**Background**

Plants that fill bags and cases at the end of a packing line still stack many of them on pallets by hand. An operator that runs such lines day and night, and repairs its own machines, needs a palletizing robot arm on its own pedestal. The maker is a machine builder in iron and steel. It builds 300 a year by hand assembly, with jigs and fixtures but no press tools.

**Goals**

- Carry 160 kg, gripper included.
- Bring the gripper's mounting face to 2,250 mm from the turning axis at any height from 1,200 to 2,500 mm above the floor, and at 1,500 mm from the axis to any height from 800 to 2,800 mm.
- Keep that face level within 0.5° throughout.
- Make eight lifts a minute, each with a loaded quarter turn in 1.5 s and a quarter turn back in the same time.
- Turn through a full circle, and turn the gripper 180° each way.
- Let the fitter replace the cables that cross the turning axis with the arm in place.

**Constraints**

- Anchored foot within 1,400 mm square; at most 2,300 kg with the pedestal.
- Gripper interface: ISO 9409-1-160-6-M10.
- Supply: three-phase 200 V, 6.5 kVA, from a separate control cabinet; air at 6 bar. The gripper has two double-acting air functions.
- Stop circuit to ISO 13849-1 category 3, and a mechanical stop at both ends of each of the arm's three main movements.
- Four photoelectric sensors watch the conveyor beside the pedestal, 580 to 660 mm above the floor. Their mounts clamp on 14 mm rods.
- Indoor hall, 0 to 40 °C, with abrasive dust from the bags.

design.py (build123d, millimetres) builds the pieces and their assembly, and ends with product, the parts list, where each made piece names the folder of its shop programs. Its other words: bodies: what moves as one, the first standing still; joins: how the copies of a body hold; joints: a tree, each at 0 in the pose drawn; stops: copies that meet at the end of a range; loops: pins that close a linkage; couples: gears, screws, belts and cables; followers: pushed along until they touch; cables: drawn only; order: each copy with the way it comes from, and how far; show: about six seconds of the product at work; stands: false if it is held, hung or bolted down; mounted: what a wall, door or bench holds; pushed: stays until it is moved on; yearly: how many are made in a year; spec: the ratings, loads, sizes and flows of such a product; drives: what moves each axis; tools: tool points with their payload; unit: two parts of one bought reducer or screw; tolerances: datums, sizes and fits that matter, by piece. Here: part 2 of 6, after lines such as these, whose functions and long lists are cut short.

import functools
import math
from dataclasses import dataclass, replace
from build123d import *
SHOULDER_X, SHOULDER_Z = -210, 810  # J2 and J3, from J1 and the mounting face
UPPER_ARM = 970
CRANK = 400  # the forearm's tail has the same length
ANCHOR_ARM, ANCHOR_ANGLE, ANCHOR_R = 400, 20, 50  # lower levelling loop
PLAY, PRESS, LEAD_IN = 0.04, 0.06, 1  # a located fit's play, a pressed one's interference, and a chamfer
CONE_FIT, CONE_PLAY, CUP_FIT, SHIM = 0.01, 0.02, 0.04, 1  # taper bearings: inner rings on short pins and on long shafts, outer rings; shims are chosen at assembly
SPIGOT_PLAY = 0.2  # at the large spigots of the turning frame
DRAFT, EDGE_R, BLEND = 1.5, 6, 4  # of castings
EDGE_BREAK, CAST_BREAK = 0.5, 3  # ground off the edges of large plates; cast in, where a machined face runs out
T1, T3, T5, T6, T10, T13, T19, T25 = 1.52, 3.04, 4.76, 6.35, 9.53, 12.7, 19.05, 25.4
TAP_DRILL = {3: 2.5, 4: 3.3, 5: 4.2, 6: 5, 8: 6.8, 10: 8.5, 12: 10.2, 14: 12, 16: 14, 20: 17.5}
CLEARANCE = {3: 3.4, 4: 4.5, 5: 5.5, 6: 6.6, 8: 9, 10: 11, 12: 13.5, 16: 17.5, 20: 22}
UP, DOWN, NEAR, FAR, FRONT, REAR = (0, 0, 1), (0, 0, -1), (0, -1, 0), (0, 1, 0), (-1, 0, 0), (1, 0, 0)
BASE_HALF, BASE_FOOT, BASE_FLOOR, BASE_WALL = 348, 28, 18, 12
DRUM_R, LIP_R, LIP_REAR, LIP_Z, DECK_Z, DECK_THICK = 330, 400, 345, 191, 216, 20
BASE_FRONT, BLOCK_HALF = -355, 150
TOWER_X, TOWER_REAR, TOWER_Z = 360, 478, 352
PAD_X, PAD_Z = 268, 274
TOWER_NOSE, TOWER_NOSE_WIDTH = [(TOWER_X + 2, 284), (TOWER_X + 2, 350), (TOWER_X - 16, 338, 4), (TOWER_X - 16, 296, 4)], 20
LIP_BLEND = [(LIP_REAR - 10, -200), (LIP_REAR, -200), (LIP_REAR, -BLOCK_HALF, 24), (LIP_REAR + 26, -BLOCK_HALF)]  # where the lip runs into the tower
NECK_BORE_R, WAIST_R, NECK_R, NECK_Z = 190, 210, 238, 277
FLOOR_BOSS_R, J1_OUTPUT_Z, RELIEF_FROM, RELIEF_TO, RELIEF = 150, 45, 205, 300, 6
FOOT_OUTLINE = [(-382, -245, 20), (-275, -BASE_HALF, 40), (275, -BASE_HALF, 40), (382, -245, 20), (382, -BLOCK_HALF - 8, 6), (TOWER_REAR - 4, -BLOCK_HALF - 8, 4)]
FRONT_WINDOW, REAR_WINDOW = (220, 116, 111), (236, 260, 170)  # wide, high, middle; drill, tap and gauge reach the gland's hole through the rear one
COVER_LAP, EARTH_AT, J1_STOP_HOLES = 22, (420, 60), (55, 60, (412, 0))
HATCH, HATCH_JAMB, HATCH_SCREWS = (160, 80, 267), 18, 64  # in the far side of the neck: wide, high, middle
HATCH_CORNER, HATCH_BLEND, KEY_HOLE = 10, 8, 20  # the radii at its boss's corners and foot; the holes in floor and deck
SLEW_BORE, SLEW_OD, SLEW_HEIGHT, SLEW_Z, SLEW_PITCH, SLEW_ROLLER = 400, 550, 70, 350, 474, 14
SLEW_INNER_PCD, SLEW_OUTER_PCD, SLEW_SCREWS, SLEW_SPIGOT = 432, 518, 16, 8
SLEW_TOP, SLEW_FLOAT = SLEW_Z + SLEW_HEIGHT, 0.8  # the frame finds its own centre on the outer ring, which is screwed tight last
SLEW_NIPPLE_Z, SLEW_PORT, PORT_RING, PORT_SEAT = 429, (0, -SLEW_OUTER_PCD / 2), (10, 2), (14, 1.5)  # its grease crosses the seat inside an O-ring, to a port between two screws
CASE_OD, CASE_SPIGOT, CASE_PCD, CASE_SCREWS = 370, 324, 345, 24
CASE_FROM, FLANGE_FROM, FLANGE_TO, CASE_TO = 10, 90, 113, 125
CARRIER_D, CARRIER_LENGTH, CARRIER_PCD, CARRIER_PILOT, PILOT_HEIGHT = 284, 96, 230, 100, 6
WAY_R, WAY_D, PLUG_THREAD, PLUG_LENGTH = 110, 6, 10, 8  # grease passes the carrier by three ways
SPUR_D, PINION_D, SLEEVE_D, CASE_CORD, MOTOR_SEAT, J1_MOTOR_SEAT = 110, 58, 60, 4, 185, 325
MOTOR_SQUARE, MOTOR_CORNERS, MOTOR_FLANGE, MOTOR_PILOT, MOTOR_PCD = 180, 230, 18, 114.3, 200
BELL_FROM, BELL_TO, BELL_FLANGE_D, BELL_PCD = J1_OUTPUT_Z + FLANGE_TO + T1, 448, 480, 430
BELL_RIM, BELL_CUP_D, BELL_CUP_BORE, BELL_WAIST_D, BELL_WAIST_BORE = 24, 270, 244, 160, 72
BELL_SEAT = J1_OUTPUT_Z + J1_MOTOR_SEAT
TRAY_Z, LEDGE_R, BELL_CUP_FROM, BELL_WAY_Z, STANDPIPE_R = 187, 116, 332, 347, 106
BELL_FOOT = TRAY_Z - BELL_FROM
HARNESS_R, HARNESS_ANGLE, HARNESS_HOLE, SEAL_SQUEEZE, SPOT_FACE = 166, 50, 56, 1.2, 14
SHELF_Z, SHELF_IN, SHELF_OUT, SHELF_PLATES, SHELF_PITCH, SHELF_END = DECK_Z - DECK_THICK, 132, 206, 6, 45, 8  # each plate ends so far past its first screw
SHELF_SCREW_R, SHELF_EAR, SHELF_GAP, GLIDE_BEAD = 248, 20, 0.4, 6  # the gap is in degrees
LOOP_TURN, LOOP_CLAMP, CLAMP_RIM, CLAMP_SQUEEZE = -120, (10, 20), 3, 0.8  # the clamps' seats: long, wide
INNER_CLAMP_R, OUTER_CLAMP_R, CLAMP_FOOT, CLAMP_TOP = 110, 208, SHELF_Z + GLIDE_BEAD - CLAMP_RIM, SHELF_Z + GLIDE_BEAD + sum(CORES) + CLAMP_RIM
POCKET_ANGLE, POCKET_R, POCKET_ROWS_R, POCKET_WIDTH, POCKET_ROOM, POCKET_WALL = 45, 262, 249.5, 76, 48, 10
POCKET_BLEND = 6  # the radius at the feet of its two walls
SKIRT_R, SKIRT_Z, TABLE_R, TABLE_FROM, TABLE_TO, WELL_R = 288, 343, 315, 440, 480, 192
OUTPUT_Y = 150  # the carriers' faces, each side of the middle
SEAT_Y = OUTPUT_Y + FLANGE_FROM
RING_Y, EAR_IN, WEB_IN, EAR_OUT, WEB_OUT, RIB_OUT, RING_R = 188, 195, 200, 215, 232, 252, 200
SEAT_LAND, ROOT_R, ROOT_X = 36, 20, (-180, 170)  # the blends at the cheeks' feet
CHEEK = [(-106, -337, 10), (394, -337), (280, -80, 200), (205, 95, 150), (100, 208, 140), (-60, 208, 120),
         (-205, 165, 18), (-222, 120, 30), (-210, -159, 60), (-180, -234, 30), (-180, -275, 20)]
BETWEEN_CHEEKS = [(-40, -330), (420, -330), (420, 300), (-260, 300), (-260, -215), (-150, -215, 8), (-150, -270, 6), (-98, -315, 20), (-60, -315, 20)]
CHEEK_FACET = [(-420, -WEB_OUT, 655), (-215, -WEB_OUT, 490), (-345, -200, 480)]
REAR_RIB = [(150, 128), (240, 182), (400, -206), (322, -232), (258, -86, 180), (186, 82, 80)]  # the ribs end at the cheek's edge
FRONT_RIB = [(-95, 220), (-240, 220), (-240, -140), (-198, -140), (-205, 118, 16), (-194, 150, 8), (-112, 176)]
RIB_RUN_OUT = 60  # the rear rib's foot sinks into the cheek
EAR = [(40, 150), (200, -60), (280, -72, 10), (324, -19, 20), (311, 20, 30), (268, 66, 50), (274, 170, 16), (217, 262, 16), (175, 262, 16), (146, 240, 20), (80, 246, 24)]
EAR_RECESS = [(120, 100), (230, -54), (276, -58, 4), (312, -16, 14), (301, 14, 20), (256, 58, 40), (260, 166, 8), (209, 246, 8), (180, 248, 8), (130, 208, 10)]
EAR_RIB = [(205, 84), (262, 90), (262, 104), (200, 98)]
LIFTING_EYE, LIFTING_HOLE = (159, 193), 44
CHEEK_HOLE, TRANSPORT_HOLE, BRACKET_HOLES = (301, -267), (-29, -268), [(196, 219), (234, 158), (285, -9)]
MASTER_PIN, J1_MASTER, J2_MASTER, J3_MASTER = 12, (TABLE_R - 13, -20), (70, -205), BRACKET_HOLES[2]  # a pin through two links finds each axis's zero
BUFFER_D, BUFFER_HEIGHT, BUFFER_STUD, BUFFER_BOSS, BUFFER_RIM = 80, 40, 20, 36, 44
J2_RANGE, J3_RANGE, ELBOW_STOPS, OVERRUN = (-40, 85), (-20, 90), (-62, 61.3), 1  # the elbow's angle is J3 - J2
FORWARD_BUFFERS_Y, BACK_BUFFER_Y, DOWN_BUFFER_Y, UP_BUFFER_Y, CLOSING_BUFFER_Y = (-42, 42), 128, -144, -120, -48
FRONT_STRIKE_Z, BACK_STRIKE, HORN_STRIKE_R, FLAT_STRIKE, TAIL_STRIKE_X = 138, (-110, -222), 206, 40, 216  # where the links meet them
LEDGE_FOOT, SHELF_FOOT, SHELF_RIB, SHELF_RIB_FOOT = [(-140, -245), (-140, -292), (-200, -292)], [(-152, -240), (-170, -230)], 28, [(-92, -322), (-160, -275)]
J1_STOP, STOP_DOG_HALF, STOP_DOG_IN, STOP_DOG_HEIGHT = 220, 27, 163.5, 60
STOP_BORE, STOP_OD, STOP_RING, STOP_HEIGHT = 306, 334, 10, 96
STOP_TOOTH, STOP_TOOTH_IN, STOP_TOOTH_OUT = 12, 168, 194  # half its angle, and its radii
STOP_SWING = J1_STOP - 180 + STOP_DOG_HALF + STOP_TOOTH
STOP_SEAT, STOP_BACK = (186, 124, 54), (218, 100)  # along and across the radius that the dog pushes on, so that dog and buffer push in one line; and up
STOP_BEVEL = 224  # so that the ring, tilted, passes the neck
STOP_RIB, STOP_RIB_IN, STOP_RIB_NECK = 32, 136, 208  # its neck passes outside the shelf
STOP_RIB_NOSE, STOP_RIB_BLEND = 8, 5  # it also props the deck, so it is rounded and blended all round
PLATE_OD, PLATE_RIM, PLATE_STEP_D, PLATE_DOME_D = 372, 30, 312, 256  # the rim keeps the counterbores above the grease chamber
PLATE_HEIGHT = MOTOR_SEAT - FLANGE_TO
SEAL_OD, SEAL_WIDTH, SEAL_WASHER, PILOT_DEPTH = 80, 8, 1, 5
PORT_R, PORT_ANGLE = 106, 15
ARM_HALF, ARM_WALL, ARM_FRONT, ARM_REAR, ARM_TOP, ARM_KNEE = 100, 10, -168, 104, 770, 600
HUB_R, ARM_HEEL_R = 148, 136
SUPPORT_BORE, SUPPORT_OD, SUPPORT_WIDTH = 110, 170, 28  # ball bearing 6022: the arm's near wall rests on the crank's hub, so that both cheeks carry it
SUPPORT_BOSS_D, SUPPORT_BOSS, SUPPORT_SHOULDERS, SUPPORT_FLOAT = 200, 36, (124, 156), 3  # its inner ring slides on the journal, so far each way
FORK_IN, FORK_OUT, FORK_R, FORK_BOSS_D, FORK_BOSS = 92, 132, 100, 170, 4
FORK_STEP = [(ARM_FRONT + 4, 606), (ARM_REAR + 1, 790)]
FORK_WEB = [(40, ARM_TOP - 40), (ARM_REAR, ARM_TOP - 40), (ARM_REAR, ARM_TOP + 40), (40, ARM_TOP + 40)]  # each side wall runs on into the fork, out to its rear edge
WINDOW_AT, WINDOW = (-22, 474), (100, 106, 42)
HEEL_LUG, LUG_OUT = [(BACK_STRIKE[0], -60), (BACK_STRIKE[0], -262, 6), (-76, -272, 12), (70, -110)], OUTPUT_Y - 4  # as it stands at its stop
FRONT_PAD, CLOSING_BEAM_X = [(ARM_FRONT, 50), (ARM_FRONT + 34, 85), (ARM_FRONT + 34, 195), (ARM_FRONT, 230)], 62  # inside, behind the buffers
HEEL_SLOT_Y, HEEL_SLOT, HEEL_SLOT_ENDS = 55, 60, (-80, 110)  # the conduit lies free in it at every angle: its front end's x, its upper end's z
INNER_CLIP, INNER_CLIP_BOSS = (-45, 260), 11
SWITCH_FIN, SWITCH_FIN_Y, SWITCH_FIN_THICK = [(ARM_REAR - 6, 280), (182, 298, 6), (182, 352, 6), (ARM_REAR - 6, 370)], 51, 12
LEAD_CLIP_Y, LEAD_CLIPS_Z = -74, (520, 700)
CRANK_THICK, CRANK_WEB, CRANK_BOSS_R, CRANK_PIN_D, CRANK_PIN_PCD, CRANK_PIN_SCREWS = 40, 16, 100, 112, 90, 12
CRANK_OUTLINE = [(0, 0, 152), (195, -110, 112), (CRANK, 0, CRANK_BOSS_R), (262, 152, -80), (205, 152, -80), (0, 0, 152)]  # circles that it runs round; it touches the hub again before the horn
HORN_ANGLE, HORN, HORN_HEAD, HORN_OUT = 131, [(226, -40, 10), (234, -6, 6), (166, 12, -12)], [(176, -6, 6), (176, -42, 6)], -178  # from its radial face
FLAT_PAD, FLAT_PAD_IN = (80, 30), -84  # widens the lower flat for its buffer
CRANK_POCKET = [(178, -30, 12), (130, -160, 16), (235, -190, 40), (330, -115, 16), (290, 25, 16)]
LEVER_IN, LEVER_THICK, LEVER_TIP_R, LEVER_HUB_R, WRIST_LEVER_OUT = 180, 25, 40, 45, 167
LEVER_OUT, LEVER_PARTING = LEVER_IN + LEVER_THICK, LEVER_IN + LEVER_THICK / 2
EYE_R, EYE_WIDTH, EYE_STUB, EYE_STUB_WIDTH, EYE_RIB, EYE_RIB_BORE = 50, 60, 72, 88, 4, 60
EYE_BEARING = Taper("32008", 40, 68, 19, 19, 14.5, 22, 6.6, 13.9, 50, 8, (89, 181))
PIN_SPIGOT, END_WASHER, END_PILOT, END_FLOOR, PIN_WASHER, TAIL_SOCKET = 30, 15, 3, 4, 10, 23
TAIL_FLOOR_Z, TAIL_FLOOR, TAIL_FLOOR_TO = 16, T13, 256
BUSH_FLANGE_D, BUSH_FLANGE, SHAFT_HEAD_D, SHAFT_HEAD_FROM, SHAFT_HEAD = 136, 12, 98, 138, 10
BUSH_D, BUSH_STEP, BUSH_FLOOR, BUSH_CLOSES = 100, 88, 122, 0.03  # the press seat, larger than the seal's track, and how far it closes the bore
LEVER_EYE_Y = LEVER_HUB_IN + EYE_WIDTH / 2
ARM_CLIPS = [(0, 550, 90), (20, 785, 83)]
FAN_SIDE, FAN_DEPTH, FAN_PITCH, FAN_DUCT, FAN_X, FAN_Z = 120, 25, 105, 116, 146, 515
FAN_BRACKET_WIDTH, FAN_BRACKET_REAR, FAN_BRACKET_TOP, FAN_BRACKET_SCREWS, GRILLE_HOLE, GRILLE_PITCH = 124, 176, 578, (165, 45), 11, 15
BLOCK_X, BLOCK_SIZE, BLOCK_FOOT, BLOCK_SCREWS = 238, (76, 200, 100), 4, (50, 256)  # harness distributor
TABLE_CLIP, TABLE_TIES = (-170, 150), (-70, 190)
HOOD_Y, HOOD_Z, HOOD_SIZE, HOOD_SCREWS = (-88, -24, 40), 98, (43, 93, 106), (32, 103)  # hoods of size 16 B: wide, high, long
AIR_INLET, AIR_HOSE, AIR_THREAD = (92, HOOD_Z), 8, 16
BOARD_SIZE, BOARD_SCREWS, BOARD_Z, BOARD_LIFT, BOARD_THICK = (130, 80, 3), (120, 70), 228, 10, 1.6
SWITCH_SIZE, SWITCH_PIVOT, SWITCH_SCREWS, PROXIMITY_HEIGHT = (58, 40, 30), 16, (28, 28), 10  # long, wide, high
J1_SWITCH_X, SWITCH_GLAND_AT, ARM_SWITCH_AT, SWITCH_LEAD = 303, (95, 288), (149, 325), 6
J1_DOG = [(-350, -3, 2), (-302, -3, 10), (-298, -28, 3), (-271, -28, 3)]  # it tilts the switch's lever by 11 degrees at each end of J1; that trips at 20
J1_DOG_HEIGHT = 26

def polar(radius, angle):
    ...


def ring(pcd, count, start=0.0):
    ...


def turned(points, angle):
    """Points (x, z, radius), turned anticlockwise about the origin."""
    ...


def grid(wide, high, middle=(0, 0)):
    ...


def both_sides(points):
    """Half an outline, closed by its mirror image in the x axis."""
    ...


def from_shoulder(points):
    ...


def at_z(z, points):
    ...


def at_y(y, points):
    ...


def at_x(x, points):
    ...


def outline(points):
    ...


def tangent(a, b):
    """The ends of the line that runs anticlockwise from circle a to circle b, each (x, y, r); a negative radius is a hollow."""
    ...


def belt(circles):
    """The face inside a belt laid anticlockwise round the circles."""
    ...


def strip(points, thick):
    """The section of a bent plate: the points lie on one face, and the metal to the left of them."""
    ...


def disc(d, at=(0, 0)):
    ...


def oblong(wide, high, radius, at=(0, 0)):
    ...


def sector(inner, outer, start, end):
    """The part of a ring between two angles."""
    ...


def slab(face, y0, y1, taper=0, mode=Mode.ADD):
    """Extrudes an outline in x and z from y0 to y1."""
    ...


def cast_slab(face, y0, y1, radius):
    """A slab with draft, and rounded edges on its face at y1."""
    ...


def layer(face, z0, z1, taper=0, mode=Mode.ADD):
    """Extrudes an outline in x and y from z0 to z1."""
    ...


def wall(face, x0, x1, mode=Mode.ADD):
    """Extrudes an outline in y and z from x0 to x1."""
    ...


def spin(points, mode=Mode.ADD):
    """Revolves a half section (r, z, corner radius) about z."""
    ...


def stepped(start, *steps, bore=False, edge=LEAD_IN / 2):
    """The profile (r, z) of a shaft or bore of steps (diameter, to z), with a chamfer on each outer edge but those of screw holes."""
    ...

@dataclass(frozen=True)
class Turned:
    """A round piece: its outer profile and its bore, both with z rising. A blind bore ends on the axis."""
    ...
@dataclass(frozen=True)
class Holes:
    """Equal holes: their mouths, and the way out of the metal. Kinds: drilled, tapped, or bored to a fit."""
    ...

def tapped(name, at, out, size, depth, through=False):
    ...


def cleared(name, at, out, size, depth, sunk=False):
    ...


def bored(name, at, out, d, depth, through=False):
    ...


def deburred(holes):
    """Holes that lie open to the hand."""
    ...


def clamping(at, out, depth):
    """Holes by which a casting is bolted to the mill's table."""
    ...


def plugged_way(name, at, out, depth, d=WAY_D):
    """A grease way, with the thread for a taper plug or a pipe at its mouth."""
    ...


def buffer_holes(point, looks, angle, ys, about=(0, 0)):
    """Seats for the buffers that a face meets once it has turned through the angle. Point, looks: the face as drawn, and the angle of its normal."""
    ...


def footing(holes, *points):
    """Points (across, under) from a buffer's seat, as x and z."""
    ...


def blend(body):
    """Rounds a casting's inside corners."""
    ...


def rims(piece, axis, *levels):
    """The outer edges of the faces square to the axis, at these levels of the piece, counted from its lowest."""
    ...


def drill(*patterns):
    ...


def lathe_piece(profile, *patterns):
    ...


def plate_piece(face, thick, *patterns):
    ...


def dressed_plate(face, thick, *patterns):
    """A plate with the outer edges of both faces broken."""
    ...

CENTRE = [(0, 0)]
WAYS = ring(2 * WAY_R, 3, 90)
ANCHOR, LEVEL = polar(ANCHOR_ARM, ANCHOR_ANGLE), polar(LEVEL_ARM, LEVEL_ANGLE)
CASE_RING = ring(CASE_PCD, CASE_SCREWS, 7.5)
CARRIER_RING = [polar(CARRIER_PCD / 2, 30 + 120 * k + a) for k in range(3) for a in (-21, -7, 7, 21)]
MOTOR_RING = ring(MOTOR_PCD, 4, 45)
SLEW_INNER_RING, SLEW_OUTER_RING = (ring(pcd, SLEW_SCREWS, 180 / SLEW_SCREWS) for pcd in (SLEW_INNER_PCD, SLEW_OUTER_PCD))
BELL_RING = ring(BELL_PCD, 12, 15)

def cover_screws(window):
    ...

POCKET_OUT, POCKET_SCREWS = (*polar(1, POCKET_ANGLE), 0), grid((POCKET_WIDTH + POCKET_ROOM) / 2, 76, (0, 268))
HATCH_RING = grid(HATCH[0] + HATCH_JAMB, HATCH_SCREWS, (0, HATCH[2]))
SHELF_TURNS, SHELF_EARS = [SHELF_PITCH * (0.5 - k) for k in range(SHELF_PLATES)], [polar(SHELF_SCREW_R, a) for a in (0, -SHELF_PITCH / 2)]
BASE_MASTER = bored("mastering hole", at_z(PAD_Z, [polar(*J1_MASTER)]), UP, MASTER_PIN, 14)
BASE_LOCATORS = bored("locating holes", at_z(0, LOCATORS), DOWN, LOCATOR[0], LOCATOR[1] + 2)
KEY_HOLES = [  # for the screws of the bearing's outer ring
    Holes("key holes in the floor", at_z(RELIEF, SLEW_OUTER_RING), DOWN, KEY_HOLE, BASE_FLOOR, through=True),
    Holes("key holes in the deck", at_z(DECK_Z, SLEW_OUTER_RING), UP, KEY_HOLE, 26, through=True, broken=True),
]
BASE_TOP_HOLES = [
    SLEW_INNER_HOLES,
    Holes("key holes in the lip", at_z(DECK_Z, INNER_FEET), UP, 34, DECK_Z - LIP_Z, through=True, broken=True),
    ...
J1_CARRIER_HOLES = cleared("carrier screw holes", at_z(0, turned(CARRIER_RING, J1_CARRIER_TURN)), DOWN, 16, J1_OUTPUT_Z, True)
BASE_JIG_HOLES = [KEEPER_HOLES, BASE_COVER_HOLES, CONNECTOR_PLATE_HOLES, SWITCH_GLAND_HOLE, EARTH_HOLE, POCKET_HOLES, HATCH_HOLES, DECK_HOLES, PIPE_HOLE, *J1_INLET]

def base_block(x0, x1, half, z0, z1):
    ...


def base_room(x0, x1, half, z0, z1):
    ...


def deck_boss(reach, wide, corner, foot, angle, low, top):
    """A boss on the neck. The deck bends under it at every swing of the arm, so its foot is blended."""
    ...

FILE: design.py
def harness_pocket():
    """A box on the neck, in which the band is clamped and its cores turn down into the drum."""
    (long, wide), low = LOOP_CLAMP, CLAMP_FOOT - POCKET_WALL
    slot = outline(both_sides([(NECK_BORE_R - 6, 34), (OUTER_CLAMP_R - 2, wide / 2, BLEND), (POCKET_R, wide / 2)]))
    room = outline(both_sides([(OUTER_CLAMP_R + long, POCKET_ROOM / 2, BLEND), (POCKET_R, POCKET_ROOM / 2, BLEND)]))
    mouth = oblong(4 * POCKET_BLEND, POCKET_ROOM, 0, (POCKET_R, 0))
    deck_boss(POCKET_R, POCKET_WIDTH, BLEND, POCKET_BLEND, POCKET_ANGLE, low, CLAMP_TOP + POCKET_WALL)
    for face, z in ((slot, CLAMP_FOOT), (room, low), (mouth, DECK_Z)):
        layer(face.rotate(Axis.Z, POCKET_ANGLE), z, CLAMP_TOP, mode=Mode.SUBTRACT)


def harness_hatch():
    """An opening in the neck, where the band never lies, by which it is laid and its inner clamp is reached."""
    wide, high, z = HATCH
    deck_boss(NECK_R, wide + 2 * HATCH_JAMB + HATCH_CORNER, HATCH_CORNER, HATCH_BLEND, 90, SHELF_Z, z + high / 2 + POCKET_WALL)
    slab(oblong(wide, high, 16, (0, z)), 0, NECK_R, mode=Mode.SUBTRACT)


def drum_hollow():
    """The inside of drum and neck, with the two ribs that J1's stop meets."""
    inside, face = DRUM_R - BASE_WALL - 2, STOP_SEAT[1] + BUFFER_HEIGHT
    with BuildPart(mode=Mode.PRIVATE) as rib:
        slab(outline([(STOP_RIB_IN, 0), (DRUM_R, 0), (DRUM_R, DECK_Z), (STOP_RIB_NECK, DECK_Z), (STOP_RIB_NECK, SHELF_Z - 16, 10),
                      (STOP_RIB_IN, BASE_FLOOR + STOP_HEIGHT + 10, 10)]), face, face + STOP_RIB)
        fillet([edge for edge in rims(rib, Axis.Y, 0, -1) if edge.center().X < STOP_RIB_NECK + 1], STOP_RIB_NOSE)
    near_rib = rib.part.rotate(Axis.Z, 180 + STOP_SWING - STOP_TOOTH)
    with BuildPart(mode=Mode.PRIVATE) as hollow:
        spin([(0, J1_OUTPUT_Z), (FLOOR_BOSS_R, J1_OUTPUT_Z), (FLOOR_BOSS_R, BASE_FLOOR, 3), (inside, BASE_FLOOR, 10), (inside, SHELF_Z, 10),
              (NECK_BORE_R, SHELF_Z, 2), (NECK_BORE_R, SLEW_TOP), (0, SLEW_TOP)])
        add([near_rib, near_rib.mirror(Plane.XZ)], mode=Mode.SUBTRACT)
        fillet(hollow.edges(Select.NEW), STOP_RIB_BLEND)
    return hollow.part


@functools.cache
def base_body():
    spigot, inside = (SLEW_BORE - PLAY) / 2, BLOCK_HALF - BASE_WALL
    with BuildPart() as base:
        base_block(TOWER_X, TOWER_REAR, BLOCK_HALF, 0, TOWER_Z)
        fillet(rims(base, Axis.Z, -1), CAST_BREAK)
        layer(outline(both_sides(FOOT_OUTLINE)), 0, BASE_FOOT)
        chamfer(rims(base, Axis.Z, 0), CAST_BREAK)
        with BuildSketch(Plane.XY.offset(LIP_Z)):
            Circle(LIP_R)
            with Locations((BASE_FRONT, 0)):
                Rectangle(LIP_REAR - BASE_FRONT, 2 * BASE_HALF, align=(Align.MIN, Align.CENTER), mode=Mode.INTERSECT)
        extrude(amount=DECK_Z - LIP_Z)
        spin([(0, 0), (DRUM_R + 14, 0), (DRUM_R + 14, BASE_FOOT), (DRUM_R, BASE_FOOT, 10),
              (DRUM_R, LIP_Z, 10), (DRUM_R + 14, LIP_Z), (DRUM_R + 14, DECK_Z), (WAIST_R, DECK_Z, 10),
              (WAIST_R, NECK_Z, 8), (NECK_R, NECK_Z, 3), (NECK_R, SLEW_Z - 10), (NECK_R - 8, SLEW_Z),
              (spigot, SLEW_Z), (spigot, SLEW_Z + SLEW_SPIGOT), (0, SLEW_Z + SLEW_SPIGOT)])
        base_block(BASE_FRONT, -DRUM_R / 2, BLOCK_HALF, 0, DECK_Z)
        base_block(PAD_X, TOWER_X + 20, BLOCK_HALF, 0, PAD_Z)
        layer(outline(both_sides(LIP_BLEND)), LIP_Z, DECK_Z)
        for side in (-1, 1):
            slab(outline(TOWER_NOSE), side * (BLOCK_HALF - EDGE_R - TOWER_NOSE_WIDTH), side * (BLOCK_HALF - EDGE_R))
        # the relief underneath and the hollow inside
        spin([(RELIEF_FROM, 0), (RELIEF_TO, 0), (RELIEF_TO - RELIEF, RELIEF, BLEND), (RELIEF_FROM + RELIEF, RELIEF, BLEND)], Mode.SUBTRACT)
        add(drum_hollow(), mode=Mode.SUBTRACT)
        base_room(BASE_FRONT + BASE_WALL, -WAIST_R, inside, BASE_FLOOR, SHELF_Z)
        base_room(TOWER_X + BASE_WALL, TOWER_REAR - BASE_WALL, inside, BASE_FLOOR, TOWER_Z - 30)
        base_room(PAD_X + BASE_WALL, TOWER_X + 40, inside, BASE_FLOOR, PAD_Z - BASE_WALL)
        harness_pocket()
        harness_hatch()
        layer(disc(32, polar(*J1_MASTER)), PAD_Z - 24, PAD_Z)
        for (wide, high, z), x0, x1 in ((FRONT_WINDOW, BASE_FRONT, BASE_FRONT + 20), (REAR_WINDOW, TOWER_REAR - 20, TOWER_REAR)):
            wall(oblong(wide, high, 16, (0, z)), x0, x1, Mode.SUBTRACT)
    return base.part


def make_base():
    with BuildPart() as base:
        add(base_body())
        drill(*BASE_TOP_HOLES, *KEY_HOLES, J1_CARRIER_HOLES, BASE_LOCATORS, BASE_MASTER, *BASE_JIG_HOLES)
    return base.part


def cover_face(window):
    wide, high, z = window
    return oblong(wide + 2 * COVER_LAP, high + 2 * COVER_LAP, 8, (0, z)) - [disc(CLEARANCE[6], p) for p in cover_screws(window)]


def make_base_cover():
    return plate_piece(cover_face(FRONT_WINDOW), T3)


def make_pocket_cover():
    low, high = DECK_Z + POCKET_BLEND, CLAMP_TOP + POCKET_WALL
    tongue = oblong(POCKET_ROOM - 4, 2 * (POCKET_BLEND - 1), 2, (0, low))  # closes the mouth between the blends
    return plate_piece((oblong(POCKET_WIDTH, high - low, 3, (0, (low + high) / 2)) + tongue).face() - [disc(CLEARANCE[5], p) for p in POCKET_SCREWS], T3)


def make_hatch_cover():
    wide, high, z = HATCH
    low, top = DECK_Z + HATCH_BLEND, z + high / 2 + POCKET_WALL
    return plate_piece(oblong(wide + 2 * HATCH_JAMB, top - low, 3, (0, (low + top) / 2)) - [disc(CLEARANCE[5], p) for p in HATCH_RING], T3)


SHELF_HOLES = tapped("screw holes", at_z(T5, SHELF_EARS), UP, 6, T5, True)


def make_band_shelf():
    """One of the plates that carry the band's standing run. They go in by the front window once the reducer has passed the neck."""
    ears = [belt([(x, y, SHELF_EAR / 2), (0.75 * x, 0.75 * y, SHELF_EAR / 2)]) for x, y in SHELF_EARS]
    return plate_piece((sector(SHELF_IN, SHELF_OUT, SHELF_END - SHELF_PITCH + SHELF_GAP, SHELF_END) + ears).face(), T5, SHELF_HOLES)


STOP_LEAN = math.radians(DRAFT)
STOP_SEAT_HOLES = [tapped("buffer hole", [(x, side * y, STOP_SEAT[2])], (u, side * v, math.sin(STOP_LEAN)), 12, BUFFER_STUD + 3) for side in (-1, 1)
                   for (x, y), (u, v) in [turned([(STOP_SEAT[0], STOP_SEAT[1] - STOP_SEAT[2] * math.tan(STOP_LEAN)), (0, math.cos(STOP_LEAN))], -STOP_TOOTH)]]
STOP_DOG_RING = [polar(CASE_PCD / 2, 360 / CASE_SCREWS * (k - 1.5)) for k in range(4)]
STOP_DOG_HOLES = cleared("screw holes", at_z(0, STOP_DOG_RING), DOWN, 12, STOP_DOG_HEIGHT)


def stop_ring_body():
    (along, across, _), rim = STOP_SEAT, BUFFER_D / 2 + 4
    block = [polar(FLOOR_BOSS_R, STOP_TOOTH), (*polar(STOP_TOOTH_OUT, STOP_TOOTH), BLEND),
             *turned([(along - rim, across, BLEND), (along + rim, across, BLEND), (*STOP_BACK, 10)], -STOP_TOOTH)]
    with BuildPart() as stop:
        layer((disc(STOP_OD) + sector(FLOOR_BOSS_R, STOP_TOOTH_OUT + 4, -2 * STOP_TOOTH, 2 * STOP_TOOTH)).face(), 0, STOP_RING, DRAFT)
        layer(outline(both_sides(block)[::-1]), 0, STOP_HEIGHT, DRAFT)
        layer(disc(2 * STOP_TOOTH_IN), STOP_RING, STOP_HEIGHT, -DRAFT, Mode.SUBTRACT)
        layer(disc(STOP_BORE), 0, STOP_RING, -DRAFT, Mode.SUBTRACT)
        split(bisect_by=Plane((STOP_BEVEL, 0, STOP_HEIGHT), z_dir=(1, 0, 1)), keep=Keep.BOTTOM)
    return stop.part


def make_stop_ring():
    """It lies greased on the drum's floor, round the reducer's boss."""
    with BuildPart() as stop:
        add(stop_ring_body())
        drill(*STOP_SEAT_HOLES)
    return stop.part


def stop_dog_face():
    return sector(STOP_DOG_IN, CASE_OD / 2, -STOP_DOG_HALF, STOP_DOG_HALF)


def make_stop_dog():
    return plate_piece(stop_dog_face(), STOP_DOG_HEIGHT, STOP_DOG_HOLES)


HOOD_HOLES = tapped("socket screw holes", at_z(T5, [p for y in HOOD_Y for p in grid(*HOOD_SCREWS, (y, HOOD_Z))]), UP, 4, T5, True)
BOARD_HOLES = tapped("standoff holes", at_z(T5, grid(*BOARD_SCREWS, (0, BOARD_Z))), UP, 3, T5, True)


def connector_plate_face():
    sockets = [oblong(HOOD_SIZE[0] - 8, HOOD_SIZE[1] - 7, 3, (y, HOOD_Z)) for y in HOOD_Y]
    return (cover_face(REAR_WINDOW) - sockets - disc(AIR_THREAD + 0.5, AIR_INLET)).face()


def make_connector_plate():
    return dressed_plate(connector_plate_face(), T5, HOOD_HOLES, BOARD_HOLES)


# ================================================================ J1 bell and the shoulder's motor plates
def motor_seat(top):
    """The bore from the seal up to the motor's face."""
    return stepped(top - PILOT_DEPTH - SEAL_WIDTH - 11, (SLEEVE_D + 6, top - PILOT_DEPTH - SEAL_WIDTH - 1),
                   (SEAL_OD, top - PILOT_DEPTH), (MOTOR_PILOT + PLAY, top), bore=True)[2:]


BELL_SPIGOT_TOP, BELL_RIM_R = J1_OUTPUT_Z + CASE_TO + 2, (BELL_FLANGE_D - SPIGOT_PLAY) / 2
BELL_OUTSIDE = [(CASE_OD / 2, BELL_FROM), (CASE_OD / 2, TRAY_Z), (LEDGE_R + 12, TRAY_Z, 10), (LEDGE_R, SHELF_Z, 10),
                (BELL_WAIST_D / 2, SHELF_Z, 3), (BELL_WAIST_D / 2, BELL_CUP_FROM, 16),
                (BELL_CUP_D / 2, BELL_CUP_FROM, BLEND), (BELL_CUP_D / 2, BELL_TO - BELL_RIM, 6), (BELL_RIM_R, BELL_TO - BELL_RIM),
                (BELL_RIM_R, BELL_TO - LEAD_IN), (BELL_RIM_R - LEAD_IN, BELL_TO)]
BELL_MOUTH = [((CASE_SPIGOT + PLAY) / 2 + LEAD_IN, BELL_FROM), ((CASE_SPIGOT + PLAY) / 2, BELL_FROM + LEAD_IN),
              ((CASE_SPIGOT + PLAY) / 2, BELL_SPIGOT_TOP), (CASE_SPIGOT / 2 - 12, BELL_SPIGOT_TOP),
              (CASE_SPIGOT / 2 - 16, BELL_SPIGOT_TOP + 2, BLEND), (BELL_WAIST_BORE / 2, BELL_SPIGOT_TOP + 2, 12)]
BELL_CUP = [*motor_seat(BELL_SEAT), (BELL_CUP_BORE / 2, BELL_SEAT), (BELL_CUP_BORE / 2, BELL_TO)]
BELL_SECTION = BELL_OUTSIDE + [*BELL_MOUTH, (BELL_WAIST_BORE / 2, BELL_SEAT - 40), (BELL_CUP[0][0], BELL_SEAT - 30), *BELL_CUP][::-1]
BELL_FOOT_HOLES = tapped("case screw holes", at_z(BELL_FROM, CASE_RING), DOWN, 12, BELL_FOOT, True)
BELL_RIM_HOLES = cleared("frame screw holes", at_z(BELL_TO - BELL_RIM, BELL_RING), DOWN, 12, BELL_RIM, True)
BELL_MOTOR_HOLES = tapped("motor screw holes", at_z(BELL_SEAT, MOTOR_RING), UP, 12, 21)
BELL_HARNESS_HOLE = bored("harness hole", at_z(BELL_TO, [polar(HARNESS_R, HARNESS_ANGLE)]), UP, HARNESS_HOLE, BELL_RIM + 6, True)
BELL_CLAMPING = clamping(at_z(BELL_TO, ring(BELL_PCD, 4)), UP, BELL_RIM)
BELL_OUTLET = [*plugged_way("grease way", (0, BELL_CUP_D / 2, BELL_WAY_Z), FAR, BELL_CUP_D / 2 - SLEEVE_D / 2, PLUG_THREAD - 1),
               *plugged_way("grease outlet", (0, STANDPIPE_R, BELL_SEAT), UP, BELL_SEAT - BELL_WAY_Z)]
FAN_BRACKET_HOLES = tapped("fan bracket holes", [(FAN_BRACKET_SCREWS[0], side * FAN_BRACKET_SCREWS[1], BELL_TO) for side in (-1, 1)], UP, 6, 12)


def bell_body():
    long, wide = LOOP_CLAMP
    with BuildPart() as bell:
        spin(BELL_SECTION)
        # a fin from tray to cup, with the seat of the band's inner clamp
        for across, low, top, radius, mode in ((2 * wide, TRAY_Z, BELL_CUP_FROM, 2, Mode.ADD), (wide, CLAMP_FOOT, CLAMP_TOP, 0, Mode.SUBTRACT)):
            layer(oblong(long, across, radius, (INNER_CLAMP_R + long / 2, 0)).rotate(Axis.Z, HARNESS_ANGLE), low, top, mode=mode)
    return bell.part


def make_bell():
    with BuildPart() as bell:
        add(bell_body())
        drill(BELL_FOOT_HOLES, BELL_RIM_HOLES, BELL_MOTOR_HOLES, BELL_HARNESS_HOLE, *BELL_OUTLET, FAN_BRACKET_HOLES, BELL_CLAMPING)
    return bell.part


def bell_shim_face():
    return disc(CASE_OD) - disc(CASE_SPIGOT + 1) - [disc(CLEARANCE[12], p) for p in CASE_RING]


def make_bell_shim():
    """It is ground to the measured heights, so that the turntable bearing carries the arm and the reducer none of it."""
    return plate_piece(bell_shim_face(), T1)


MOTOR_PLATE = Turned(
    [*stepped(0, (PLATE_OD, PLATE_RIM), edge=LEAD_IN), (PLATE_STEP_D / 2, PLATE_RIM, 3),
     (PLATE_STEP_D / 2 - 2, PLATE_RIM + 12, 3), (PLATE_STEP_D / 2 - 14, PLATE_RIM + 14, BLEND),
     (PLATE_DOME_D / 2 + 3, PLATE_HEIGHT - 3), (PLATE_DOME_D / 2, PLATE_HEIGHT)],
    [((CASE_SPIGOT + PLAY) / 2 + LEAD_IN, 0), ((CASE_SPIGOT + PLAY) / 2, LEAD_IN),
     ((CASE_SPIGOT + PLAY) / 2, CASE_TO - FLANGE_TO + 1), (130, CASE_TO - FLANGE_TO + 1), (112, PLATE_HEIGHT - 32, BLEND),
     (motor_seat(PLATE_HEIGHT)[0][0], PLATE_HEIGHT - 32), *motor_seat(PLATE_HEIGHT)])
PLATE_RING_HOLES = deburred(cleared("ring screw holes", at_z(PLATE_RIM, CASE_RING), UP, 12, PLATE_RIM, True))
PLATE_MOTOR_HOLES = tapped("motor screw holes", at_z(PLATE_HEIGHT, MOTOR_RING), UP, 12, 21)
PLATE_PORTS = tapped("grease ports", at_z(PLATE_HEIGHT, ring(2 * PORT_R, 2, PORT_ANGLE)), UP, 6, 32, True)
PLATE_JACK_HOLES = tapped("jacking holes", at_z(PLATE_RIM, ring(CASE_PCD, 2, PORT_ANGLE)), UP, 12, PLATE_RIM, True)


def make_motor_plate():
    return lathe_piece(MOTOR_PLATE, PLATE_RING_HOLES, PLATE_MOTOR_HOLES, PLATE_PORTS, PLATE_JACK_HOLES)


# ================================================================ turning frame
SHOULDER = from_shoulder(CENTRE)
FRAME_ANCHOR = from_shoulder([ANCHOR])
J1_DOG_RING = [(-math.sqrt(((SKIRT_R + SLEW_OD / 2) / 2) ** 2 - 18**2), y) for y in (-18, 18)]
FRAME_UNDER_HOLES = [
    tapped("bearing screw holes", at_z(SLEW_TOP, SLEW_OUTER_RING), DOWN, 12, 27),
    tapped("bell screw holes", at_z(BELL_TO, BELL_RING), DOWN, 12, 22),
    tapped("dog screw holes", at_z(SKIRT_Z, J1_DOG_RING), DOWN, 6, 14),
    Holes("grease way", at_z(SLEW_TOP, [SLEW_PORT]), DOWN, TAP_DRILL[6], SLEW_NIPPLE_Z - SLEW_TOP + 2, sink=PORT_SEAT),
    deburred(tapped("spare dog holes", at_z(TABLE_FROM, [polar(TABLE_R - 12, 180 + a) for a in (-37.5, -22.5, -7.5, 7.5, 22.5, 37.5)]), DOWN, 12, 16)),
]
FRAME_CLAMPING = deburred(clamping(at_z(TABLE_TO, [polar(TABLE_R - 13, a) for a in (-110, -80, 0, 20, 80, 110)]), UP, TABLE_TO - TABLE_FROM))
TABLE_MASTER = bored("mastering hole", at_z(TABLE_TO, [polar(*J1_MASTER)]), UP, MASTER_PIN, TABLE_TO - TABLE_FROM, True)
FLAT_START, FLAT_END = tangent(*CRANK_OUTLINE[1:3])  # the crank's lower flat
FLAT_ANGLE = math.degrees(math.atan2(FLAT_END.Y - FLAT_START.Y, FLAT_END.X - FLAT_START.X))
FLAT_POINT = tuple(FLAT_END - Vector(polar(FLAT_STRIKE, FLAT_ANGLE)))[:2]
J2_BACK, J2_FORWARD, J3_UP, J3_DOWN = (end + side * OVERRUN for ends in (J2_RANGE, J3_RANGE) for end, side in zip(ends, (-1, 1)))

FRAME_BUFFERS = [
    buffer_holes((ARM_FRONT, FRONT_STRIKE_Z), 180, J2_FORWARD, FORWARD_BUFFERS_Y, *SHOULDER),
    buffer_holes(BACK_STRIKE, 180, 0, [BACK_BUFFER_Y], *SHOULDER),
    buffer_holes(polar(HORN_STRIKE_R, HORN_ANGLE), HORN_ANGLE + 90, J3_DOWN, [DOWN_BUFFER_Y], *SHOULDER),
    buffer_holes(FLAT_POINT, FLAT_ANGLE - 90, J3_UP, [UP_BUFFER_Y], *SHOULDER),
]
TABLE_HOLES = [tapped("distributor screw holes", at_z(TABLE_TO, grid(*BLOCK_SCREWS, (BLOCK_X, 0))), UP, 6, 12),
               tapped("clip screw hole", at_z(TABLE_TO, [TABLE_CLIP]), UP, 6, 12)]
SLEW_NIPPLE_HOLE = tapped("bearing grease port", [(0, 2 - SKIRT_R, SLEW_NIPPLE_Z)], NEAR, 6, 9)
SLEW_WAY = Holes("bearing grease way", SLEW_NIPPLE_HOLE.at, NEAR, TAP_DRILL[6], SKIRT_R + SLEW_PORT[1], point=118)
ANCHOR_HOLE_FAR = Holes("anchor screw room", at_y(WEB_OUT, FRAME_ANCHOR), FAR, 54, WEB_OUT - LEVER_OUT, "bored")
ANCHOR_BORE = bored("anchor pin bore", at_y(LEVER_IN, FRAME_ANCHOR), NEAR, PIN_SPIGOT, LEVER_THICK, True)


def cheek_holes(side):
    """The holes of one cheek; side is -1 for the near one."""
    out, web, ear = (0, side, 0), WEB_OUT - WEB_IN, EAR_OUT - EAR_IN
    master, y, depth = (J3_MASTER, EAR_OUT, ear) if side < 0 else (J2_MASTER, WEB_OUT, web)
    return [
        bored("reducer seat", at_y(side * SEAT_Y, SHOULDER), out, CASE_SPIGOT + SPIGOT_PLAY, SEAT_LAND, True),
        tapped("ring screw holes", at_y(side * SEAT_Y, from_shoulder(CASE_RING)), out, 12, 27),
        deburred(tapped("shipping bracket holes", at_y(side * EAR_OUT, from_shoulder([p for p in BRACKET_HOLES[1:] if p != master])), out, 12, ear, True)),
        tapped("lead clip holes", at_y(side * WEB_OUT, from_shoulder([(31, -252)])), out, 10, web, True),
        bored("mastering hole", at_y(side * y, from_shoulder([master])), out, MASTER_PIN, depth, True),
        deburred(tapped("upper transport hole", at_y(side * EAR_OUT, from_shoulder(BRACKET_HOLES[:1])), out, 16, ear, True)),
        deburred(tapped("lower transport holes", at_y(side * WEB_OUT, from_shoulder([TRANSPORT_HOLE, CHEEK_HOLE])), out, 16, web, True)),
    ]


def buffer_blocks(cheek):
    """Each buffer of the frame stands on solid iron: outline, and from and to in y."""
    (forward, back, down, up), rim = FRAME_BUFFERS, BUFFER_RIM
    ledge = outline(footing(forward, (-2 * rim, 0), (rim, 0), (rim, BUFFER_STUD)) + from_shoulder(LEDGE_FOOT)) & cheek
    post = outline(footing(back, (2 - rim, 0), (rim, 0), (rim, 2 * rim), (2 - rim, 2 * rim))) & cheek
    shelf = outline(footing(down, (-rim, 0), (rim, 0), (rim, BUFFER_BOSS)) + from_shoulder(SHELF_FOOT))
    rib = outline(footing(down, (-rim, 0), (rim, 0)) + from_shoulder(SHELF_RIB_FOOT + SHELF_FOOT[1:]))
    top = footing(up, (-rim, 0), (rim, 0))
    pedestal = outline(top + [(x, TABLE_TO - 8) for x, _ in reversed(top)])
    inner = BACK_BUFFER_Y - rim
    return [(ledge, -inner, inner), (post, inner, WEB_IN), (pedestal, -WEB_IN, UP_BUFFER_Y + rim),
            (shelf, -WEB_IN, DOWN_BUFFER_Y + BUFFER_D / 2), (rib, DOWN_BUFFER_Y - SHELF_RIB / 2, DOWN_BUFFER_Y + SHELF_RIB / 2)]


def rear_rib(cheek, side):
    a, b = (Vector(x, side * WEB_OUT, z) for x, z in from_shoulder(REAR_RIB[2:4]))
    down = (a - b).normalized().cross(Vector(NEAR))
    with BuildPart(mode=Mode.PRIVATE) as rib:
        slab(outline(from_shoulder(REAR_RIB)) & cheek, side * WEB_OUT, side * RIB_OUT)
        split(bisect_by=Plane(a, z_dir=down * (RIB_OUT - WEB_OUT) + Vector(0, side * RIB_RUN_OUT, 0)), keep=Keep.BOTTOM)
    return rib.part


@functools.cache
def frame_body():
    with BuildPart() as room:  # between the cheeks, behind the apron
        slab(outline(from_shoulder(BETWEEN_CHEEKS)), -WEB_IN, WEB_IN)
        for side in (-1, 1):
            split(bisect_by=cheek_facet(side).offset(WEB_IN - WEB_OUT), keep=Keep.BOTTOM)
    cheek = outline(from_shoulder(CHEEK))
    with BuildPart() as frame:
        slab(cheek, -WEB_OUT, WEB_OUT)
        for side in (-1, 1):
            split(bisect_by=cheek_facet(side), keep=Keep.BOTTOM)
        add(room.part, mode=Mode.SUBTRACT)
        spin([(0, SKIRT_Z), (SKIRT_R, SKIRT_Z), (SKIRT_R, TABLE_FROM, 5), (TABLE_R, TABLE_FROM, 3), (TABLE_R, TABLE_TO, 4), (0, TABLE_TO)])
        for side in (-1, 1):
            root = [(WEB_IN - ROOT_R, -2), (WEB_IN - ROOT_R, 0), (WEB_IN, 0, ROOT_R), (WEB_IN, ROOT_R),
                    (WEB_OUT, ROOT_R), (WEB_OUT, 0, ROOT_R), (WEB_OUT + ROOT_R, 0), (WEB_OUT + ROOT_R, -2)]
            wall(outline([(side * y, TABLE_TO + z, *r) for y, z, *r in root]), *ROOT_X)
        spin([(0, SKIRT_Z), ((SLEW_OD + SLEW_FLOAT) / 2, SKIRT_Z), ((SLEW_OD + SLEW_FLOAT) / 2, SLEW_TOP),
              (BELL_FLANGE_D / 2, SLEW_TOP), (BELL_FLANGE_D / 2, BELL_TO), (WELL_R, BELL_TO),
              (WELL_R, TABLE_TO + ROOT_R), (0, TABLE_TO + ROOT_R)], Mode.SUBTRACT)
        for block in buffer_blocks(cheek):
            slab(*block)
        for x, y, z in SLEW_NIPPLE_HOLE.at:
            slab(disc(SPOT_FACE, (x, z)), -SKIRT_R - 2, y, mode=Mode.SUBTRACT)
        for side in (-1, 1):
            slab(outline(from_shoulder(EAR)) - disc(LIFTING_HOLE, from_shoulder([LIFTING_EYE])[0]), side * EAR_IN, side * EAR_OUT)
            rim = outline(from_shoulder(EAR)) - outline(from_shoulder(EAR_RECESS)) - disc(LIFTING_HOLE, from_shoulder([LIFTING_EYE])[0])
            for face in (*rim.faces(), outline(from_shoulder(EAR_RIB))):
                slab(face, side * EAR_OUT, side * WEB_OUT)
            slab(outline(from_shoulder(FRONT_RIB)) & cheek, side * WEB_OUT, side * RIB_OUT)
            add(rear_rib(cheek, side))
            boss = [(0, RING_Y), (RING_R - EDGE_R, RING_Y), (RING_R + EDGE_R, WEB_IN), (RING_R, WEB_IN + EDGE_R), (RING_R, SEAT_Y), (0, SEAT_Y)]
            revolve(Pos(SHOULDER_X, 0, SHOULDER_Z) * outline([(r, side * y, *more) for r, y, *more in boss]), Axis((SHOULDER_X, 0, SHOULDER_Z), FAR))
            slab(disc(CASE_SPIGOT + 8, SHOULDER[0]), side * RING_Y, side * (SEAT_Y - SEAT_LAND), mode=Mode.SUBTRACT)
            slab(disc(CASE_SPIGOT - 6, SHOULDER[0]), side * RING_Y, side * SEAT_Y, mode=Mode.SUBTRACT)
        # the lug that anchors the bowed link
        slab(belt(from_shoulder([(256, 40, 20), (*ANCHOR, ANCHOR_R), (268, 140, 20)])), EAR_IN, WEB_OUT)
        slab(disc(2 * ANCHOR_R - 16, FRAME_ANCHOR[0]), LEVER_IN, EAR_IN)
    return frame.part


def cheek_facet(side):
    """The plane that bevels a cheek's lower front corner; it looks out of the metal."""
    a, b, c = (Vector(x, -side * y, z) for x, y, z in CHEEK_FACET)
    normal = (b - a).cross(c - a)
    return Plane(a, z_dir=normal if normal.Y * side > 0 else -normal)


def make_frame():
    with BuildPart() as frame:
        add(frame_body())
        drill(*FRAME_UNDER_HOLES, *cheek_holes(-1), *cheek_holes(1), *TABLE_HOLES, FRAME_CLAMPING, TABLE_MASTER,
              SLEW_NIPPLE_HOLE, SLEW_WAY, ANCHOR_HOLE_FAR, ANCHOR_BORE, *FRAME_BUFFERS)
    return frame.part


J1_DOG_HOLES = cleared("screw holes", at_z(0, J1_DOG_RING), DOWN, 6, J1_DOG_HEIGHT)


def make_j1_dog():
    return plate_piece(outline(both_sides(J1_DOG)), J1_DOG_HEIGHT, J1_DOG_HOLES)


FAN_RING = grid(FAN_PITCH, FAN_PITCH, (0, FAN_Z))
FAN_HOLES = cleared("fan screw holes", at_x(FAN_X, FAN_RING), FRONT, 4, T3)
GRILLE = [(y, FAN_Z + z) for k in range(4) for y, z in ring(2 * k * GRILLE_PITCH, max(6 * k, 1))]
FAN_BRACKET = [(FAN_X, FAN_BRACKET_TOP), (FAN_X, BELL_TO, T3 + 4), (FAN_BRACKET_REAR, BELL_TO)]


def make_fan_bracket():
    with BuildPart() as bracket:
        slab(strip(FAN_BRACKET, T3), -FAN_BRACKET_WIDTH / 2, FAN_BRACKET_WIDTH / 2)
        drill(FAN_HOLES, Holes("grille", at_x(FAN_X, GRILLE), FRONT, GRILLE_HOLE, T3, through=True),
              cleared("screw holes", at_z(BELL_TO + T3, FAN_BRACKET_HOLES.at), UP, 6, T3))
    return bracket.part


# ================================================================ upper arm
ELBOW = [(0, UPPER_ARM)]
ARM_HUB_HOLES = [tapped("carrier screw holes", at_y(OUTPUT_Y, CARRIER_RING), FAR, 16, 35),
                 bored("carrier pilot", at_y(OUTPUT_Y, CENTRE), FAR, CARRIER_PILOT, PILOT_HEIGHT + 2)]
FORK_BORES = [bored("elbow bore", at_y(side * FORK_OUT, ELBOW), (0, side, 0), BUSH_D, FORK_OUT - FORK_IN, True) for side in (-1, 1)]
BUSH_SEAT = Holes("flange seat", at_y(-FORK_OUT - FORK_BOSS, ELBOW), NEAR, BUSH_FLANGE_D + 4, FORK_BOSS, through=True)
WINDOW_SCREWS = grid(118, 98, (WINDOW_AT[0], WINDOW_AT[1] + 8))
HEEL_CLAMPS = [(-125, 150), (-60, 190)]
ARM_CLAMPING = [
    deburred(clamping(at_y(-ARM_HALF, HEEL_CLAMPS), NEAR, ARM_WALL)),
    deburred(clamping(at_y(ARM_HALF, HEEL_CLAMPS + WINDOW_SCREWS), FAR, ARM_WALL)),
    deburred(clamping(at_y(LUG_OUT, [(75, -160)]), FAR, LUG_OUT - ARM_HALF + ARM_WALL)),
    deburred(clamping(at_y(FORK_OUT, ARM_CLIPS[1:]), FAR, FORK_OUT - FORK_IN)),
]
ARM_SIDE_HOLES = [
    deburred(tapped("window cover holes", at_y(-ARM_HALF, [*WINDOW_SCREWS, (WINDOW_AT[0] - 24, 410), (WINDOW_AT[0] + 24, 410)]), NEAR, 6, ARM_WALL, True)),
    tapped("lower clip hole", at_y(-ARM_HALF, ARM_CLIPS[:1]), NEAR, 6, ARM_WALL, True),
    tapped("upper clip hole", at_y(-FORK_OUT, ARM_CLIPS[1:]), NEAR, 6, FORK_OUT - FORK_IN, True),
]
SUPPORT_SEAT = bored("support bearing seat", at_y(-ARM_HALF, CENTRE), NEAR, SUPPORT_OD - CUP_FIT, SUPPORT_WIDTH)
ARM_SWITCH_HOLES = tapped("limit switch holes", at_y(SWITCH_FIN_Y, grid(*SWITCH_SCREWS, ARM_SWITCH_AT)[1:3]), NEAR, 5, SWITCH_FIN_THICK, True)
INNER_CLIP_HOLE = cleared("inner clip hole", at_y(ARM_HALF, [INNER_CLIP]), FAR, 6, ARM_WALL + INNER_CLIP_BOSS)
LEAD_CLIP_HOLES = tapped("lead clip holes", at_x(ARM_REAR, [(LEAD_CLIP_Y, z) for z in LEAD_CLIPS_Z]), REAR, 6, ARM_WALL + 1, True)
OUTLET_X, OUTLET_Z = (v / WAY_R for v in WAYS[1])  # the grease outlets of arm and crank look forward and down, where nothing stands in their line
ARM_OUTLET = [*plugged_way("grease outlet", (OUTLET_X * HUB_R, (ARM_HALF + OUTPUT_Y) / 2, OUTLET_Z * HUB_R), (OUTLET_X, 0, OUTLET_Z), HUB_R - WAY_R + 3),
              Holes("grease way", at_y(OUTPUT_Y, WAYS[1:2]), FAR, WAY_D, (OUTPUT_Y - ARM_HALF) / 2 + 3, point=118)]
ARM_MASTER = bored("mastering hole", at_y(LUG_OUT, [J2_MASTER]), FAR, MASTER_PIN, LUG_OUT - ARM_HALF + ARM_WALL, True)
# The crank's pin meets one buffer as the elbow shuts, and the forearm's tail the other as it opens
ARM_BUFFERS = [buffer_holes(tuple(Vector(polar(CRANK, ELBOW_STOPS[1])) - Vector(CRANK_PIN_D / 2, 0))[:2], 180, 0, [CLOSING_BUFFER_Y]),
               buffer_holes((TAIL_STRIKE_X, TAIL_FLOOR_Z), -90, ELBOW_STOPS[0], [0], *ELBOW)]
ARM_JIG_HOLES = [*ARM_SIDE_HOLES, ARM_SWITCH_HOLES, INNER_CLIP_HOLE, LEAD_CLIP_HOLES, *ARM_BUFFERS]


def arm_outline(inset=0):
    front, rear, top = ARM_FRONT + inset, ARM_REAR - inset, ARM_TOP - inset
    return belt([(ARM_FRONT + ARM_HEEL_R, 0, ARM_HEEL_R - inset), (rear - 20, top - 20, 20), (front + 45, top - 30, 30), (front + 10, ARM_KNEE, 10)])


def fork_outline():
    return belt([(*FORK_STEP[0], 0), (*FORK_STEP[1], 0), (0, UPPER_ARM, FORK_R), (-105, UPPER_ARM - 45, 14)])


@functools.cache
def arm_solid():
    """The upper arm before it is cored: it parts on its middle plane."""
    closing, opening = (Plane(holes.at[0], z_dir=holes.out) for holes in ARM_BUFFERS)
    with BuildPart() as arm:
        for side in (-1, 1):
            add(cast_slab(arm_outline(), 0, side * ARM_HALF, EDGE_R))
            add(cast_slab(outline(FORK_WEB), 0, side * ARM_HALF, EDGE_R).split(Plane((0, side * FORK_IN, 0), z_dir=(0, side, 0))))
            add(cast_slab(fork_outline(), side * FORK_IN, side * FORK_OUT, EDGE_R / 2))
        slab(disc(FORK_BOSS_D, ELBOW[0]), -FORK_OUT, -FORK_OUT - FORK_BOSS, DRAFT)
        slab(disc(2 * HUB_R), ARM_HALF - ARM_WALL, OUTPUT_Y, DRAFT)
        # the lug, fin, pads and seats on its heel and back
        slab(outline(turned(HEEL_LUG, -J2_BACK)), ARM_HALF - ARM_WALL, LUG_OUT, DRAFT)
        slab(outline(SWITCH_FIN), SWITCH_FIN_Y, SWITCH_FIN_Y + SWITCH_FIN_THICK)
        for z in LEAD_CLIPS_Z:
            wall(oblong(28, 20, 4, (LEAD_CLIP_Y - 4, z)), ARM_REAR - EDGE_R, ARM_REAR)
        extrude(opening * disc(2 * (BUFFER_RIM + EDGE_R)), amount=-BUFFER_BOSS)
        for seat in (closing, opening):
            extrude(seat * disc(2 * BUFFER_RIM), amount=BUFFER_HEIGHT, mode=Mode.SUBTRACT)
    return arm.part


@functools.cache
def arm_room():
    """The hollow inside the upper arm, with its openings."""
    inside, (closing, opening), (slot_x, slot_z), rim = ARM_HALF - ARM_WALL, ARM_BUFFERS, HEEL_SLOT_ENDS, BUFFER_RIM + EDGE_R
    behind = closing.at[0][0] - CLOSING_BEAM_X
    beams = [FRONT_PAD, footing(closing, (-rim - 30, -8), (-rim + 10, behind), (rim - 10, behind), (rim + 30, -8)),
             footing(opening, (-rim, -20), (rim + 30, -20), (rim, BUFFER_BOSS), (-rim, BUFFER_BOSS))]
    with BuildPart() as room:
        slab(arm_outline(ARM_WALL + 1), -inside, inside)
        fillet(room.edges().group_by(Axis.Y)[0] + room.edges().group_by(Axis.Y)[-1], 6)
        layer(oblong(96, 100, 30, (-36, 0)), ARM_TOP - 30, ARM_TOP)
        for beam in beams:
            slab(outline(beam), -inside, inside, mode=Mode.SUBTRACT)
        slab(disc(SUPPORT_BOSS_D), -ARM_HALF, SUPPORT_BOSS - ARM_HALF, mode=Mode.SUBTRACT)
        slab(oblong(60, 24, 10, (INNER_CLIP[0] - 16, INNER_CLIP[1])), inside - INNER_CLIP_BOSS, inside, mode=Mode.SUBTRACT)
        slab(oblong(*WINDOW, WINDOW_AT), -ARM_HALF, 0)
        slab(disc(SUPPORT_SHOULDERS[1]), -ARM_HALF, 0)
        wall(oblong(HEEL_SLOT, 2 * slot_z, HEEL_SLOT / 2 - 2, (HEEL_SLOT_Y, 0)), 0, HUB_R)
        layer(oblong(HUB_R - slot_x, HEEL_SLOT, HEEL_SLOT / 2 - 2, ((HUB_R + slot_x) / 2, HEEL_SLOT_Y)), -HUB_R, 0)
    return room.part


def make_upper_arm():
    with BuildPart() as arm:
        add(arm_solid())
        add(arm_room(), mode=Mode.SUBTRACT)
        drill(*ARM_HUB_HOLES, BUSH_SEAT, *FORK_BORES, SUPPORT_SEAT, *ARM_JIG_HOLES, *ARM_OUTLET, ARM_MASTER, *ARM_CLAMPING)
    return arm.part


# ================================================================ crank, elbow lever, links
CRANK_IN, CRANK_PARTING = CRANK_THICK - OUTPUT_Y, CRANK_WEB / 2 - OUTPUT_Y
CRANK_PIN_RING = ring(CRANK_PIN_PCD, CRANK_PIN_SCREWS, 7.5)
CRANK_PIN_HOLES = deburred(cleared("pin screw holes", at_y(-OUTPUT_Y, [(CRANK + x, z) for x, z in CRANK_PIN_RING]), NEAR, 10, CRANK_THICK, True))
CRANK_OUTER_HOLES = [tapped("carrier screw holes", at_y(-OUTPUT_Y, CARRIER_RING), NEAR, 16, CRANK_THICK, True),
                     bored("carrier pilot", at_y(-OUTPUT_Y, CENTRE), NEAR, CARRIER_PILOT, PILOT_HEIGHT + 2), CRANK_PIN_HOLES]
CRANK_CLAMPING = clamping(at_y(-OUTPUT_Y, [(195, -40), (245, -40), (170, -140), (265, -140)]), NEAR, CRANK_WEB)
CRANK_PIN_SEAT = bored("pin pilot", [(CRANK, CRANK_IN, 0)], FAR, 50, 10)
CRANK_MASTER = bored("mastering hole", at_y(-OUTPUT_Y, [J3_MASTER]), NEAR, MASTER_PIN, CRANK_WEB, True)
CRANK_OUTLET = [*plugged_way("grease outlet", (OUTLET_X * CRANK_OUTLINE[0][2], CRANK_THICK / 2 - OUTPUT_Y, OUTLET_Z * CRANK_OUTLINE[0][2]),
                             (OUTLET_X, 0, OUTLET_Z), CRANK_OUTLINE[0][2] - WAY_R + 3),
                Holes("grease way", at_y(-OUTPUT_Y, WAYS[1:2]), NEAR, WAY_D, CRANK_THICK / 2 + 3, point=118)]
JOURNAL_D, JOURNAL_CUP, JOURNAL_FROM, JOURNAL_TO = SUPPORT_BORE - PLAY, 64, -ARM_HALF - SUPPORT_FLOAT, SUPPORT_WIDTH + SUPPORT_FLOAT - ARM_HALF


def crank_body():
    long, deep = FLAT_PAD
    with BuildPart() as crank:
        for y in (-OUTPUT_Y, CRANK_IN):
            add(cast_slab(belt(CRANK_OUTLINE + turned(HORN, HORN_ANGLE)), CRANK_PARTING, y, CAST_BREAK))
        slab(outline(CRANK_POCKET), CRANK_IN, CRANK_WEB - OUTPUT_Y, 3, Mode.SUBTRACT)
        slab(disc(SUPPORT_SHOULDERS[0]), CRANK_IN, JOURNAL_TO, DRAFT)
        slab(disc(JOURNAL_CUP), JOURNAL_TO, CRANK_IN, 3, Mode.SUBTRACT)
        blend(crank)
        slab(belt(turned(HORN[:2] + HORN_HEAD, HORN_ANGLE)), CRANK_PARTING, HORN_OUT, DRAFT)
        slab(Location(FLAT_POINT, FLAT_ANGLE) * oblong(long, deep, EDGE_R, (0, deep / 2)), CRANK_PARTING, FLAT_PAD_IN, DRAFT)
    return crank.part


def make_crank():
    r, outside = JOURNAL_D / 2, SUPPORT_SHOULDERS[0] / 2 + 1
    with BuildPart() as crank:
        add(crank_body())
        revolve(outline([(r, JOURNAL_FROM), (outside, JOURNAL_FROM), (outside, JOURNAL_TO), (r - LEAD_IN, JOURNAL_TO), (r, JOURNAL_TO - LEAD_IN)]), Axis.Y, mode=Mode.SUBTRACT)
        drill(*CRANK_OUTER_HOLES, CRANK_PIN_SEAT, CRANK_CLAMPING, CRANK_MASTER, *CRANK_OUTLET)
    return crank.part


def eye_bores(points, y, widths=(EYE_WIDTH / 2, EYE_WIDTH / 2)):
    """The seats of a pair of bearings and their seals, in eyes whose middle lies at y: near side, far side, and the rib between."""
    seats = [bored("bearing seats", at_y(y + side * wide, points), (0, side, 0), EYE_BEARING.od - CUP_FIT, wide - EYE_RIB / 2) for side, wide in zip((-1, 1), widths)]
    return [*seats, bored("rib bores", at_y(y - EYE_RIB / 2, points), NEAR, EYE_RIB_BORE, EYE_RIB, True)]


LEVER_EYE = eye_bores(CENTRE, LEVER_EYE_Y, (EYE_WIDTH / 2, LEVER_OUT - LEVER_EYE_Y))
LEVER_PIN_BORES = [bored("pin bore", at_y(y, [tip]), out, PIN_SPIGOT, LEVER_THICK, True) for y, tip, out in ((LEVER_IN, ANCHOR, NEAR), (LEVER_OUT, LEVEL, FAR))]
